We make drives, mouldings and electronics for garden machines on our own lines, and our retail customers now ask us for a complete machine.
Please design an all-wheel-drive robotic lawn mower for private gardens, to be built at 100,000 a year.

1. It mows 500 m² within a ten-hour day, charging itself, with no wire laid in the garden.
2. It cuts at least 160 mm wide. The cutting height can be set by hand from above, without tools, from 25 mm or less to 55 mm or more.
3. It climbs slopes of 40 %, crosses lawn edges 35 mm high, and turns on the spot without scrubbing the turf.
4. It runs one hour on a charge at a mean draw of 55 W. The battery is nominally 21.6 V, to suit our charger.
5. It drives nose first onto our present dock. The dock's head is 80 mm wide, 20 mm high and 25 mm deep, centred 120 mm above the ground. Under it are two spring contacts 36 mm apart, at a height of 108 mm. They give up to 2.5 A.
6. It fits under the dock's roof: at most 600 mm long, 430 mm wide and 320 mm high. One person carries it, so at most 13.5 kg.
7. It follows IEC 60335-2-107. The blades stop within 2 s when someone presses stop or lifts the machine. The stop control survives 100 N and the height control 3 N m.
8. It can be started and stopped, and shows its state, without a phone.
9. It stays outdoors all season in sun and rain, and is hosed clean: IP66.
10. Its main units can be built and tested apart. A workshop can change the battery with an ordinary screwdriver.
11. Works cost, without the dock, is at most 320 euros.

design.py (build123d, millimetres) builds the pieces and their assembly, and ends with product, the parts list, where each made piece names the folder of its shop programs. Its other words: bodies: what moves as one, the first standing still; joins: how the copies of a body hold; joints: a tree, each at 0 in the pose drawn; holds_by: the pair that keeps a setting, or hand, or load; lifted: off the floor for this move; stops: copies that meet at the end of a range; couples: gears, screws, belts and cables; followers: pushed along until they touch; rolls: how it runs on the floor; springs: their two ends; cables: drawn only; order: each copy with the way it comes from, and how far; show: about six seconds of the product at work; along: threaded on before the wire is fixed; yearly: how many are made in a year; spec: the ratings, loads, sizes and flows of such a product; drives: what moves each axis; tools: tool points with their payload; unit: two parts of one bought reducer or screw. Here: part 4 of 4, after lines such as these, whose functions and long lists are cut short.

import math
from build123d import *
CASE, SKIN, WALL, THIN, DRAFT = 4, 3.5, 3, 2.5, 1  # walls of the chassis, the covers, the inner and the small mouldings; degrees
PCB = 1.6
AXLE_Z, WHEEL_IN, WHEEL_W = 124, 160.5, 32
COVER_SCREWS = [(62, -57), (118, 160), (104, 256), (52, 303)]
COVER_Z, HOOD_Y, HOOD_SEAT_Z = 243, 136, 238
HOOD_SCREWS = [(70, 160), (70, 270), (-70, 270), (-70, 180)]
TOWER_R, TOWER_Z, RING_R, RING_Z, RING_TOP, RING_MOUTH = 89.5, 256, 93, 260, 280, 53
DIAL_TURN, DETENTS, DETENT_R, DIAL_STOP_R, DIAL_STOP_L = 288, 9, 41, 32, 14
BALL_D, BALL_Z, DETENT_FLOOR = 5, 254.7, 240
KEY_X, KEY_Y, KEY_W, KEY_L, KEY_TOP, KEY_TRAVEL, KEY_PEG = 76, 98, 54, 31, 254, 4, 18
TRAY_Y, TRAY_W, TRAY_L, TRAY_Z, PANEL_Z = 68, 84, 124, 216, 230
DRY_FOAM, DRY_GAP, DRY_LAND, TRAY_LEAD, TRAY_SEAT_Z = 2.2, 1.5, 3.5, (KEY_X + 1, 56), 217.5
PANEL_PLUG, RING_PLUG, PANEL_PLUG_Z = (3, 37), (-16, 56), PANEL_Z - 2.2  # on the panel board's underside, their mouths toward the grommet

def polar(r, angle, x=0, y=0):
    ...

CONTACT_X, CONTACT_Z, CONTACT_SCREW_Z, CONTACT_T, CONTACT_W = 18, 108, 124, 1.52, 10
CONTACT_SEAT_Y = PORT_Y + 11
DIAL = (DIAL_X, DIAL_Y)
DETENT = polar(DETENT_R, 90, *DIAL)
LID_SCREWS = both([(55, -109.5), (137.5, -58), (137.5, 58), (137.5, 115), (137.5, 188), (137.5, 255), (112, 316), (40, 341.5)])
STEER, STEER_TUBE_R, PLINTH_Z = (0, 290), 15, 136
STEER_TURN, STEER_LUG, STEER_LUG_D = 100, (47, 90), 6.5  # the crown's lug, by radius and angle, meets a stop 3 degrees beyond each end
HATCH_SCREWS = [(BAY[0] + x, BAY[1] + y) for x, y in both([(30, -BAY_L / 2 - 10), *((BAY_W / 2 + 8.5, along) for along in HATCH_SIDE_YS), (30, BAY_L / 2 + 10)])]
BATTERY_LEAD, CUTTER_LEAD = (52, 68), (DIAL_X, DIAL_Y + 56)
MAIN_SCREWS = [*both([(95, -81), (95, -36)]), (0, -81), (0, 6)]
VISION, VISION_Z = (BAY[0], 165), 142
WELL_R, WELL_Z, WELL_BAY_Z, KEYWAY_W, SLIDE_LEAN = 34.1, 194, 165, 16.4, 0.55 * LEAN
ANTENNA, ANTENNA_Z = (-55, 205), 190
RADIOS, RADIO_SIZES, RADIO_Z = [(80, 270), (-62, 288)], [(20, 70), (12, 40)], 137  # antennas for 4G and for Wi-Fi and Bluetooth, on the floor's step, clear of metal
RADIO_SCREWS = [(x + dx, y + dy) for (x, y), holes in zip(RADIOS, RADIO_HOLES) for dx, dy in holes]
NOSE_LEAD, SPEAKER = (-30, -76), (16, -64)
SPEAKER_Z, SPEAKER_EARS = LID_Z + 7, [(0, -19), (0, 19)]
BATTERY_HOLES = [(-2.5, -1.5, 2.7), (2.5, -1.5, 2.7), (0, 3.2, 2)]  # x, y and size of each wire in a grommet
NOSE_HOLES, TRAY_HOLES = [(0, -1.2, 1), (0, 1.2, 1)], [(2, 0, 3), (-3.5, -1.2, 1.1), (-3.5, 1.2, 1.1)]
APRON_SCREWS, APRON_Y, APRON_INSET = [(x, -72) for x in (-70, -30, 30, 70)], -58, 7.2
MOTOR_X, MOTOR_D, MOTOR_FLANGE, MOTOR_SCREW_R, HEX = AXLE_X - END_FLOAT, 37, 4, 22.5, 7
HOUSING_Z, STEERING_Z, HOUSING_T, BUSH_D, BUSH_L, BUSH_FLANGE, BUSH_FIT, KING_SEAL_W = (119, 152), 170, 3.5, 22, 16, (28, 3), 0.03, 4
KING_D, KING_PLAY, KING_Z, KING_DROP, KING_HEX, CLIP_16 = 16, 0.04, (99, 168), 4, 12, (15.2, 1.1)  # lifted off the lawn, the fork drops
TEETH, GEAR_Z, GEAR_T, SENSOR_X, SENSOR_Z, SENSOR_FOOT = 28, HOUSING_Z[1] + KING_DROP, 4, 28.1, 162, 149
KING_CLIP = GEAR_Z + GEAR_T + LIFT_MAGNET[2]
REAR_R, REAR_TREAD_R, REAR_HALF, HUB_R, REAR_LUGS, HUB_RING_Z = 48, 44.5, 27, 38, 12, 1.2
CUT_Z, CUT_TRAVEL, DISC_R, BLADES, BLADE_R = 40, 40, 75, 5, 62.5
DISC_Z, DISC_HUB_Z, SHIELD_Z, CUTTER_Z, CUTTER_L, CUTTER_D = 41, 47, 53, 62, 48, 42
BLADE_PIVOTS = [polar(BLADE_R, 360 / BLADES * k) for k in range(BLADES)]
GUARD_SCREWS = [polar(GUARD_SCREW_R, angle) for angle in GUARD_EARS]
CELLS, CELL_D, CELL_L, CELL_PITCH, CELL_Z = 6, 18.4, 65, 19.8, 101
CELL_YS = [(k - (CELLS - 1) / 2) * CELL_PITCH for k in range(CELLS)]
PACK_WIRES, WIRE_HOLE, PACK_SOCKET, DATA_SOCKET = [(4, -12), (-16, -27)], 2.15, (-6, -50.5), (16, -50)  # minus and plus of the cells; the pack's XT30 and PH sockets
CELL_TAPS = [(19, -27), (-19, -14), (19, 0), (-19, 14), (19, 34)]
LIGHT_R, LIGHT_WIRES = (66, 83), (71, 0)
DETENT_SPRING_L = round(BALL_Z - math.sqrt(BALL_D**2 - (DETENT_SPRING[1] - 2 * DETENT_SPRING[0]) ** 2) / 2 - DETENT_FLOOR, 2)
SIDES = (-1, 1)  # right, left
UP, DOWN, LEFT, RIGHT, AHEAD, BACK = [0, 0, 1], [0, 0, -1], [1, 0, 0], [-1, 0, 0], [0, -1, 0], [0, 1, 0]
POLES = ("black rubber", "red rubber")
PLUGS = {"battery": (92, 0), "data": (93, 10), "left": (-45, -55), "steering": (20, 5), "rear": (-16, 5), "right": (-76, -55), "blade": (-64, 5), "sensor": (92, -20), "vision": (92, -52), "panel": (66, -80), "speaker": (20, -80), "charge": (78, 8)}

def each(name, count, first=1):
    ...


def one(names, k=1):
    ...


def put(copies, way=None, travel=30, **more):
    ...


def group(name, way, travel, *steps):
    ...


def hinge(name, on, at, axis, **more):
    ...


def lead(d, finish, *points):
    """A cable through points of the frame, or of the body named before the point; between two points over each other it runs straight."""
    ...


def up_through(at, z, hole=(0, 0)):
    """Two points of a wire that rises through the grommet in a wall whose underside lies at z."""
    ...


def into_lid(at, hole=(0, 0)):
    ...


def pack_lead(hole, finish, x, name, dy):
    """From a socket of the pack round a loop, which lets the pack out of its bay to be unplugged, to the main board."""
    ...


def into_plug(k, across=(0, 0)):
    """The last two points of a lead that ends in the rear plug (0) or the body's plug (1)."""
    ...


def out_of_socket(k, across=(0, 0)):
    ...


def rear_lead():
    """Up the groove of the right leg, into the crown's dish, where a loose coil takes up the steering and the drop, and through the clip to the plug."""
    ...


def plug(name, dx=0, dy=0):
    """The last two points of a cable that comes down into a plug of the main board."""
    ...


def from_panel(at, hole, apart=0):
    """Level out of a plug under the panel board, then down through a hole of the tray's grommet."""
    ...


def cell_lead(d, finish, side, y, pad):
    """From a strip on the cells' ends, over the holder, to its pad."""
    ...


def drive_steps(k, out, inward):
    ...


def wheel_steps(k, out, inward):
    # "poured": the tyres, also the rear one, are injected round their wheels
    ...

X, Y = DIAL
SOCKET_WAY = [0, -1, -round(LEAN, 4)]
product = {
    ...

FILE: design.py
    "joints": [
        *(hinge(f"{name} {part}", "frame", (side * (WHEEL_IN if part == "wheel" else 45), 0, AXLE_Z), LEFT) for name, side in zip(("right", "left"), SIDES) for part in ("wheel", "rotor")),
        hinge("steering", "frame", (*STEER, STEERING_Z), UP, range=[-STEER_TURN, STEER_TURN]),
        {"name": "drop", "type": "slide", "on": "steering", "moves": "fork", "at": [*STEER, KING_CLIP], "axis": UP, "range": [-KING_DROP, 0], "holds_by": "load", "lifted": True},
        hinge("steering rotor", "frame", (*STEER, STEERING_Z + 40), UP),
        hinge("sensor gear", "frame", (SENSOR_X, STEER[1], GEAR_Z), UP),
        hinge("rear wheel", "fork", (*STEER, REAR_R), LEFT), hinge("rear rotor", "fork", (*STEER, REAR_R), LEFT),
        hinge("dial", "frame", (*DIAL, TOWER_Z), UP, range=[-DIAL_TURN / 2, DIAL_TURN / 2], holds_by=["Detent ball-1", "Dial-1"]),
        {"name": "detent", "type": "slide", "on": "frame", "moves": "detent", "at": [*DETENT, BALL_Z], "axis": UP, "range": [-1.3, 0]},
        {"name": "height", "type": "slide", "on": "frame", "moves": "height", "at": [*DIAL, AXLE_Z], "axis": UP, "range": [-CUT_TRAVEL / 2, CUT_TRAVEL / 2]},
        hinge("disc", "height", (*DIAL, CUTTER_Z), UP),
        *(hinge(f"blade {k}", "disc", (X + x, Y + y, CUT_Z), UP, holds_by="load") for k, (x, y) in enumerate(BLADE_PIVOTS, 1)),
        {"name": "stop key", "type": "slide", "on": "frame", "moves": "stop key", "at": [KEY_X, KEY_Y, COVER_Z], "axis": UP, "range": [-KEY_TRAVEL, 0]},
    ],
    "stops": [
        *({"joint": "dial", "at": side * DIAL_TURN / 2, "between": ["Dial-1", "Top cover-1"]} for side in SIDES),
        {"joint": "drop", "at": 0, "between": one("Fork crown, Lower bush")}, {"joint": "drop", "at": -KING_DROP, "between": one("Kingpin gear, Upper bush")},
        {"joint": "stop key", "at": 0, "between": ["Stop key-1", "Top cover-1"]}, {"joint": "stop key", "at": -KEY_TRAVEL, "between": ["Stop key-1", "Panel tray-1"]},
    ],
    "couples": [
        *({"follows": f"{name} rotor", "drive": f"{name} wheel", "ratio": 100, "between": one("Drive motor rotor, Drive motor output", k), "unit": True} for k, name in ((1, "right"), (2, "left"))),
        {"follows": "steering rotor", "drive": "steering", "ratio": 140, "between": one("Steering motor rotor, Steering motor output"), "unit": True},
        {"follows": "rear rotor", "drive": "rear wheel", "ratio": -15, "between": one("Hub rotor, Hub ring gear"), "unit": True},
        {"follows": "sensor gear", "drive": "steering", "ratio": -1, "between": one("Sensor gear, Kingpin gear")},
    ],
    # The cutter hangs on the cam by its weight, and rides up over a bump
    "followers": [{"joint": "height", "between": one("Motor cup, Height cam"), "toward": -1}, {"joint": "detent", "between": one("Detent ball, Dial"), "toward": 1}],
    "springs": [
        {"copy": "Detent spring-1", "from": ["frame", [*DETENT, DETENT_FLOOR]], "to": ["detent", [*DETENT, DETENT_FLOOR + DETENT_SPRING_L]]},
        *({"copy": f"Key spring-{k}", "from": ["frame", [KEY_X + side * KEY_PEG, KEY_Y, TRAY_Z + THIN]], "to": ["stop key", [KEY_X + side * KEY_PEG, KEY_Y, KEY_TOP - THIN]]} for k, side in enumerate(SIDES, 1)),
    ],
    "drives": [
        *({"joint": f"{name} wheel", "by": one("Drive motor case, Drive motor rotor", k), "rated": 2.5, "peak": 5, "speed": 240} for k, name in ((1, "right"), (2, "left"))),
        {"joint": "steering", "by": one("Steering motor case, Steering motor rotor"), "rated": 1.5, "peak": 3, "speed": 180},
        {"joint": "rear wheel", "by": one("Hub stator, Hub rotor"), "rated": 1.2, "peak": 2.4, "speed": 660},
        {"joint": "disc", "by": one("Blade motor, Blade rotor"), "rated": 0.17, "peak": 0.3, "speed": 16800},
    ],
    "tools": [{"on": "Blade disc-1", "at": [*DIAL, CUT_Z], "payload_kg": 0}],
    "rolls": {"along": AHEAD, "wheels": [["right wheel", "Tyre-1"], ["left wheel", "Tyre-2"], ["rear wheel", "Rear tyre-1"]]},
    # Rails: 21.6 V (18 to 25.2) from six cells through the battery board and a 15 A fuse, 2.5 A mean, 10 A peak, which the controller keeps by slowing the disc first. The battery board balances the cells, opens on a fault and reports by its data lead.
    #   Charging: 2.5 A from the nose contacts, on two pins each of the body's plug, through a diode and a switch that the controller closes from 5 to 45 C.
    #   Motor rail: the same behind the main board's stop transistor and stop relay, which both stop channels and the controller must hold on.
    #   5 V 3 A from the main board's converter, which the middle key or the dock starts and the controller holds on: vision module, camera, light ring, Hall sensors. 3.3 V 0.3 A: controller, sensors, panel.
    # Motors, each on its own three-phase driver with timer outputs, shunt and current limit, and one lead for phases and Hall sensors, whose lines are pulled up and filtered: right and left wheel 1.8 A, steering 1.2 A, rear wheel 1.8 A, blade 5 A.
    # Brakes: when the relays drop, one lays the motor rail on 1 ohm, which stops the disc in 1.3 s, and two short the windings of the front wheels. Their spring-closed brakes are held open from the motor rail, through the motors' leads, and close when it drops.
    # Sensors: steering angle and lift by the sensor board's lead; two Hall sensors read 32 mT from the lift magnet, and under 17 mT once the fork has dropped 1 mm. Bumps: wheel currents and inertial sensor. Camera and all three antennas to the vision module. No fan.
    # Stop key: each of two channels has its own magnet, Hall sensor and comparator, and reads 9 mT at rest. Under 6 mT (2 mm down, a lost magnet or a broken lead) it drops the motor rail.
    # The panel's lead has nine cores: both supplies, ground, both stop channels, data, the middle key and the light ring.
    # Camera, contacts and panel share the body's plug, which is reached from below before the apron goes on. The leads of antenna and speaker let the lid rise 150 mm.
    "cables": [
        *(pack_lead(hole, colour, PACK_SOCKET[0] + hole[0], "battery", hole[0]) for hole, colour in zip(BATTERY_HOLES[1::-1], POLES)), pack_lead(BATTERY_HOLES[2], "grey rubber", DATA_SOCKET[0], "data", 0),
        *(lead(4, "black rubber", (side * 12, *polar(MOTOR_D / 2 - 0.5, 40, 0, AXLE_Z)), (side * 12, 23, 143), (side * 15, 25, 168), (side * 15 - 12, 4, 187), (PLUGS[name][0] + 8, -40, 183), *plug(name)) for name, side in zip(("right", "left"), SIDES)),
        lead(4, "black rubber", ("height", X, Y + CUTTER_D / 2, 104), ("height", X, Y + 31, 102), ("height", X, Y + 40, 93), (X, Y + 53, 89), (X, Y + 64, 102), (X, Y + 62, 132),
             *up_through(CUTTER_LEAD, WELL_BAY_Z), (X - 16, Y + 52, 188), (-106, 80, 188), (-105, 35, 186), (-77, 9, 181), *plug("blade")),
        lead(4, "black rubber", (-18, 290, 195), (-32, 286, 192), (-30, 255, 178), (5, 180, 170), (15, 70, 184), (19, 18, 183), *plug("steering")),
        rear_lead(), lead(3, "black rubber", *out_of_socket(0), (-88, 248, 163), (-20, 170, 168), (-8, 70, 184), (-14, 18, 183), *plug("rear")),
        lead(2.5, "grey rubber", (SENSOR_X + 3, 280, SENSOR_Z + PCB + 1), (SENSOR_X + 4, 279, 170), (44, 270, 177), (95, 240, 180), (116, 200, 181), (116, 110, 181), (112, 20, 183), (98, -14, 178), *plug("sensor")),
        lead(4, "grey rubber", (90, 123, VISION_Z + 2.5), (91, 110, VISION_Z + 4), (106, 70, 165), (106, -10, 186), (96, -45, 181), *plug("vision")),
        lead(1.8, "black rubber", (-22, 200, ANTENNA_Z - PCB), (-22, 200, 178), (-26, 185, 150), (-28, 160, 125), (-8, 142, 114), (10, 170, 114), (0, 205, 122), (8, 204, 141), (30, 184, VISION_Z + 1), (43, 180, VISION_Z + 1)),
        lead(1.1, "black rubber", (*RADIOS[0], RADIO_Z + PCB + 0.5), (78, 258, 141), (74, 225, VISION_Z + 2.5), (74, 206, VISION_Z + 2.2)),
        lead(1.1, "black rubber", (*RADIOS[1], RADIO_Z + PCB + 0.5), (-52, 280, 141), (-44, 246, 143), (-20, 236, 144), (48, 232, 144), (62, 218, VISION_Z + 2.5), (62, 206, VISION_Z + 2.2)),
        # from the body to its plug, and from the socket to the boards
        lead(2.5, "grey rubber", (20, -120, 198), (24, -120, 190), (45, -121, 184), (60, -120, 174), *into_plug(1, (1.8, -1.5))),
        *(lead(2, colour, (x, CONTACT_SEAT_Y + CONTACT_T, 114), (x + 7, -117, 122), (x + 9, -120, 150), (44, -123, 171 + 3 * n), (59, -123, 170 + 3 * n), *into_plug(1, (1.2 - 2.4 * n, 2))) for n, (x, colour) in enumerate(zip((CONTACT_X, -CONTACT_X), POLES))),
        lead(3, "grey rubber", *from_panel(PANEL_PLUG, TRAY_HOLES[0]), (78.5, 52.5, 209), (77, 42, 207), (74, -50, 207.5), (70, -98, 208), (68, -114, 199), *into_plug(1, (-1.6, -1.5))),
        lead(2.5, "grey rubber", *out_of_socket(1, (-1.8, 1.8)), (88, -58, 126), (111, -50, 148), (113, -35, 170), (112, 20, 174), (85, 90, 156), (62, 111, VISION_Z + 3), (60, 123, VISION_Z + 2.5)),
        *(lead(2, colour, *out_of_socket(1, (1.8 - 3.6 * n, -1.8)), (90, -64 + 2 * n, 129), (107, -58 + 2 * n, 148), (104, -44, 176 + 2 * n), (82 - 4 * n, -4, 178), *plug("charge", 2 - 4 * n)) for n, colour in enumerate(POLES)),
        lead(3, "grey rubber", *out_of_socket(1, (1.8, 1.8)), (86, -67, 132), (106, -66, 146), (103, -70, 172), (78, -78, 181), *plug("panel")),
        *(lead(1, colour, (SPEAKER[0] - 14, SPEAKER[1] + hole[1], SPEAKER_Z - 2), (-5, -66 + hole[1], 212), (-22, -74 + hole[1], 215), *into_lid(NOSE_LEAD, hole), (-28 + hole[1], -64, 189), (-16 + hole[1], 20, 190), (-2, 42 - hole[1], 190), (10 - hole[1], 15, 190), (19 - hole[1], -66, 180), *plug("speaker", -hole[1])) for hole, colour in zip(NOSE_HOLES, POLES)),
        *(lead(1.1, colour, (X + LIGHT_WIRES[0], Y + y, TOWER_Z + PCB + 0.5), (4, Y + y, 262), (-2, Y + y, 256), (-1, Y + y, 240), (20, Y + y - 1, 213), (58, TRAY_LEAD[1] + y, 208), (70, TRAY_LEAD[1] + y, 209), *from_panel(RING_PLUG, (x, y), y / 2)[::-1]) for (x, y, _), colour in zip(TRAY_HOLES[1:], POLES)),
        *(cell_lead(2, colour, -1, y, at) for y, at, colour in zip((CELL_YS[0], CELL_YS[-1]), PACK_WIRES, POLES)),
        *(cell_lead(1.1, "white rubber", 1 - k % 2 * 2, y + CELL_PITCH / 2, at) for k, (y, at) in enumerate(zip(CELL_YS, CELL_TAPS))),
    ],
    "order": [
        put("Tub"), put("Battery grommet", UP, 15), put("Rear socket", DOWN, 20), put("Socket nut", UP, 15), put("Body socket", SOCKET_WAY, 20), put(["Socket nut-2"], [-v for v in SOCKET_WAY], 15),
        *group("steering unit", UP, 60, put("Steering housing"), put("Lower bush", DOWN, 20), put("Kingpin seal", UP), put("Upper bush", UP), put("Sensor pin", UP, 35), put("Steering O-ring", DOWN)),
        put(each("Housing screw", 4), UP, 50), *group("kingpin", DOWN, 60, put("Kingpin"), put("Fork crown", DOWN, 15)),  # the crown is injected round the kingpin
        put("Kingpin gear", UP), put("Lift magnet", UP), put("Kingpin circlip", UP, 15), *group("sensor gear", UP, 30, put("Sensor gear"), put("Sensor magnet", UP, 10)), put("Sensor board", UP), put(each("Sensor screw", 2), UP),
        put("Steering motor case, Steering motor rotor, Steering motor output", UP), put(each("Steering motor screw", 4), UP, 60),
        *group("rear wheel", DOWN, 100,
               put("Hub shell"), put("Rear tyre", in_place="poured"), put("Hub bearing inner, Hub bearing outer", LEFT, 60), put("Hub stator, Hub rotor, Hub ring gear", LEFT, 90),
               *group("hub cover", LEFT, 40, put("Hub cover"), put(one("Hub bearing inner, Hub bearing outer", 2), RIGHT, 15)), put(each("Hub screw", 6), LEFT, 15),
               *(put([copy], out, 35) for k, out in ((1, RIGHT), (2, LEFT)) for copy in (*one("Axle sleeve, Hub seal, Axle washer, Fork leg", k), f"Axle washer-{k + 2}", f"Axle nut-{k}"))),
        put(each("Leg screw", 2), RIGHT, 20), put(each("Leg screw", 2, 3), LEFT, 20), put("Rear plug", DOWN, 15),
        *group("cutter", DOWN, 160,
               put("Motor cup"),
               *group("cam", DOWN, 190, put("Dial shaft"), put("Dial pin", LEFT, 20), put("Height cam", UP, 110), put("Shaft clip", path=[[-11, 0, 0], [0, 0, 95]]), put(each("Shaft O-ring", 2), UP, 60)),
               *group("blade drive", DOWN, 60, put("Shield"), put("Blade motor, Blade rotor", UP), put(each("Blade motor screw", 4), DOWN), put("Blade hub", DOWN), put("Spindle washer", DOWN), put("Spindle screw", DOWN)),
               put(each("Shield screw", 4), DOWN)),
        put(["Shaft clip-2"], RIGHT, 15), put("Lead grommet", UP, 15),
        *drive_steps(1, RIGHT, LEFT), *drive_steps(2, LEFT, RIGHT),
        put("Cellular antenna, Wireless antenna", UP, 40), put(each("Radio screw", len(RADIO_SCREWS)), UP, 50),
        put("Main board", UP), put(each("Board screw", len(MAIN_SCREWS)), UP), put("Vision module", UP, 40), put("Heat spreader", UP, 40), put(each("Vision screw", 4), UP, 50), put("Lid gasket", UP, 60),
        *group("lid", UP, 75, put("Lid"), put("Nose grommet", UP, 15), put("Vent O-ring", UP), put("Speaker, Vent", UP), put(each("Speaker screw", 2), UP), put("Antenna", DOWN), put(each("Antenna screw", 3), DOWN)),
        put(each("Lid screw", len(LID_SCREWS)), UP, 40),
        put("Wheel liner", RIGHT, 50), put(each("Liner screw", 4), RIGHT), put(["Wheel liner-2"], LEFT, 50), put(each("Liner screw", 4, 5), LEFT),
        *group("battery", DOWN, 45,
               put("Pack case"),
               *group("cells", UP, 40,
                      put("Cell holder"), *(put([copy], LEFT, 20) for copy in each("Cell", CELLS)), put("Battery board", LEFT, 20), put(["Cell holder-2"], LEFT, 20),
                      put(["Cell link-1", "Cell link-3", "Cell link-5"], LEFT, 10), put(["Cell link-2", "Cell link-4", *each("Cell tab", 2)], RIGHT, 10)),
               put("Pack lid", UP, 10), put("Battery pad", DOWN, 10)),
        *group("hatch", DOWN, 20, put("Hatch"), put("Hatch gasket", UP, 10)), put(each("Hatch screw", len(HATCH_SCREWS)), DOWN),
        *group("body", UP, 190,
               put("Shell"),
               *group("top", UP, 50,
                      put("Top cover"), put("Keypad", UP), put("Key mat", DOWN, 20), put("Detent spring", UP), put("Detent ball", UP), put("Dial", UP, 40), put("Light board", UP, 40), put("Light guide", UP, 40), put("Silver ring", UP), put(each("Ring screw", 3), DOWN, 40),
                      put("Hood", UP), put(each("Hood screw", len(HOOD_SCREWS)), DOWN), put("Tray gasket", DOWN, 25),
                      *group("key", DOWN, 40, put("Stop key"), put(each("Key magnet", 2), DOWN, 10)), put(each("Key spring", 2), DOWN, 40),
                      *group("panel", DOWN, 30, put("Panel tray"), put("Tray grommet", UP), put("Panel board", UP), put(each("Panel screw", 3), UP)), put(each("Tray screw", 4), DOWN)),
               put(each("Cover screw", 2 * len(COVER_SCREWS)), DOWN),
               *group("pod", DOWN, 160, put("Camera pod"), put("Camera glass", AHEAD, 10), put("Camera", DOWN, 45)), put(each("Pod screw", 2), DOWN),
               *group("nose", AHEAD, 60, put("Nose panel"), put(each("Charging contact", 2), BACK, 40), put(each("Contact screw", 2), BACK, 15)), put(each("Nose screw", 4), DOWN),
               put("Skirt", DOWN, 80), put(each("Skirt screw", 4), DOWN, 115)),
        put(each("Shell screw", 6), DOWN, 40), put("Body plug", path=[[12 * v for v in SOCKET_WAY], [0, 0, -90]]), put("Apron", DOWN), put(each("Apron screw", len(APRON_SCREWS)), DOWN),
        *wheel_steps(1, RIGHT, LEFT), *wheel_steps(2, LEFT, RIGHT),
        *group("blade disc", DOWN, 20, put("Blade disc"), put(each("Blade insert", BLADES), DOWN, 10), put(each("Blade", BLADES), DOWN, 10), put(each("Blade screw", BLADES), DOWN, 10)), put(each("Disc screw", 4), DOWN, 20),
        put("Side guard", DOWN, 15), put(each("Guard screw", len(GUARD_SCREWS)), DOWN, 15),
    ],
    "show": [
        {"move": {"dial": 108}, "seconds": 0.8},
        {"light": True, "move": {"roll": 600, "disc": 2160}, "seconds": 2, "steady": True},
        {"move": {"steering": 90, "disc": 2880}, "seconds": 0.7},
        {"move": {"steering": -90, "disc": 3960}, "seconds": 1},
        {"move": {"steering": 0, "roll": 900, "disc": 5040}, "seconds": 1},
        {"move": {"stop key": -KEY_TRAVEL}, "seconds": 0.5},
    ],
    "spec": {"size": [385, 545, 285], "grams": 12230, "volts": 21.6, "watts": 55, "ip": 66, "run_hours": 1, "loads": [{"joint": "dial", "newton_metres": 3}, {"joint": "stop key", "newtons": 100}]},
}
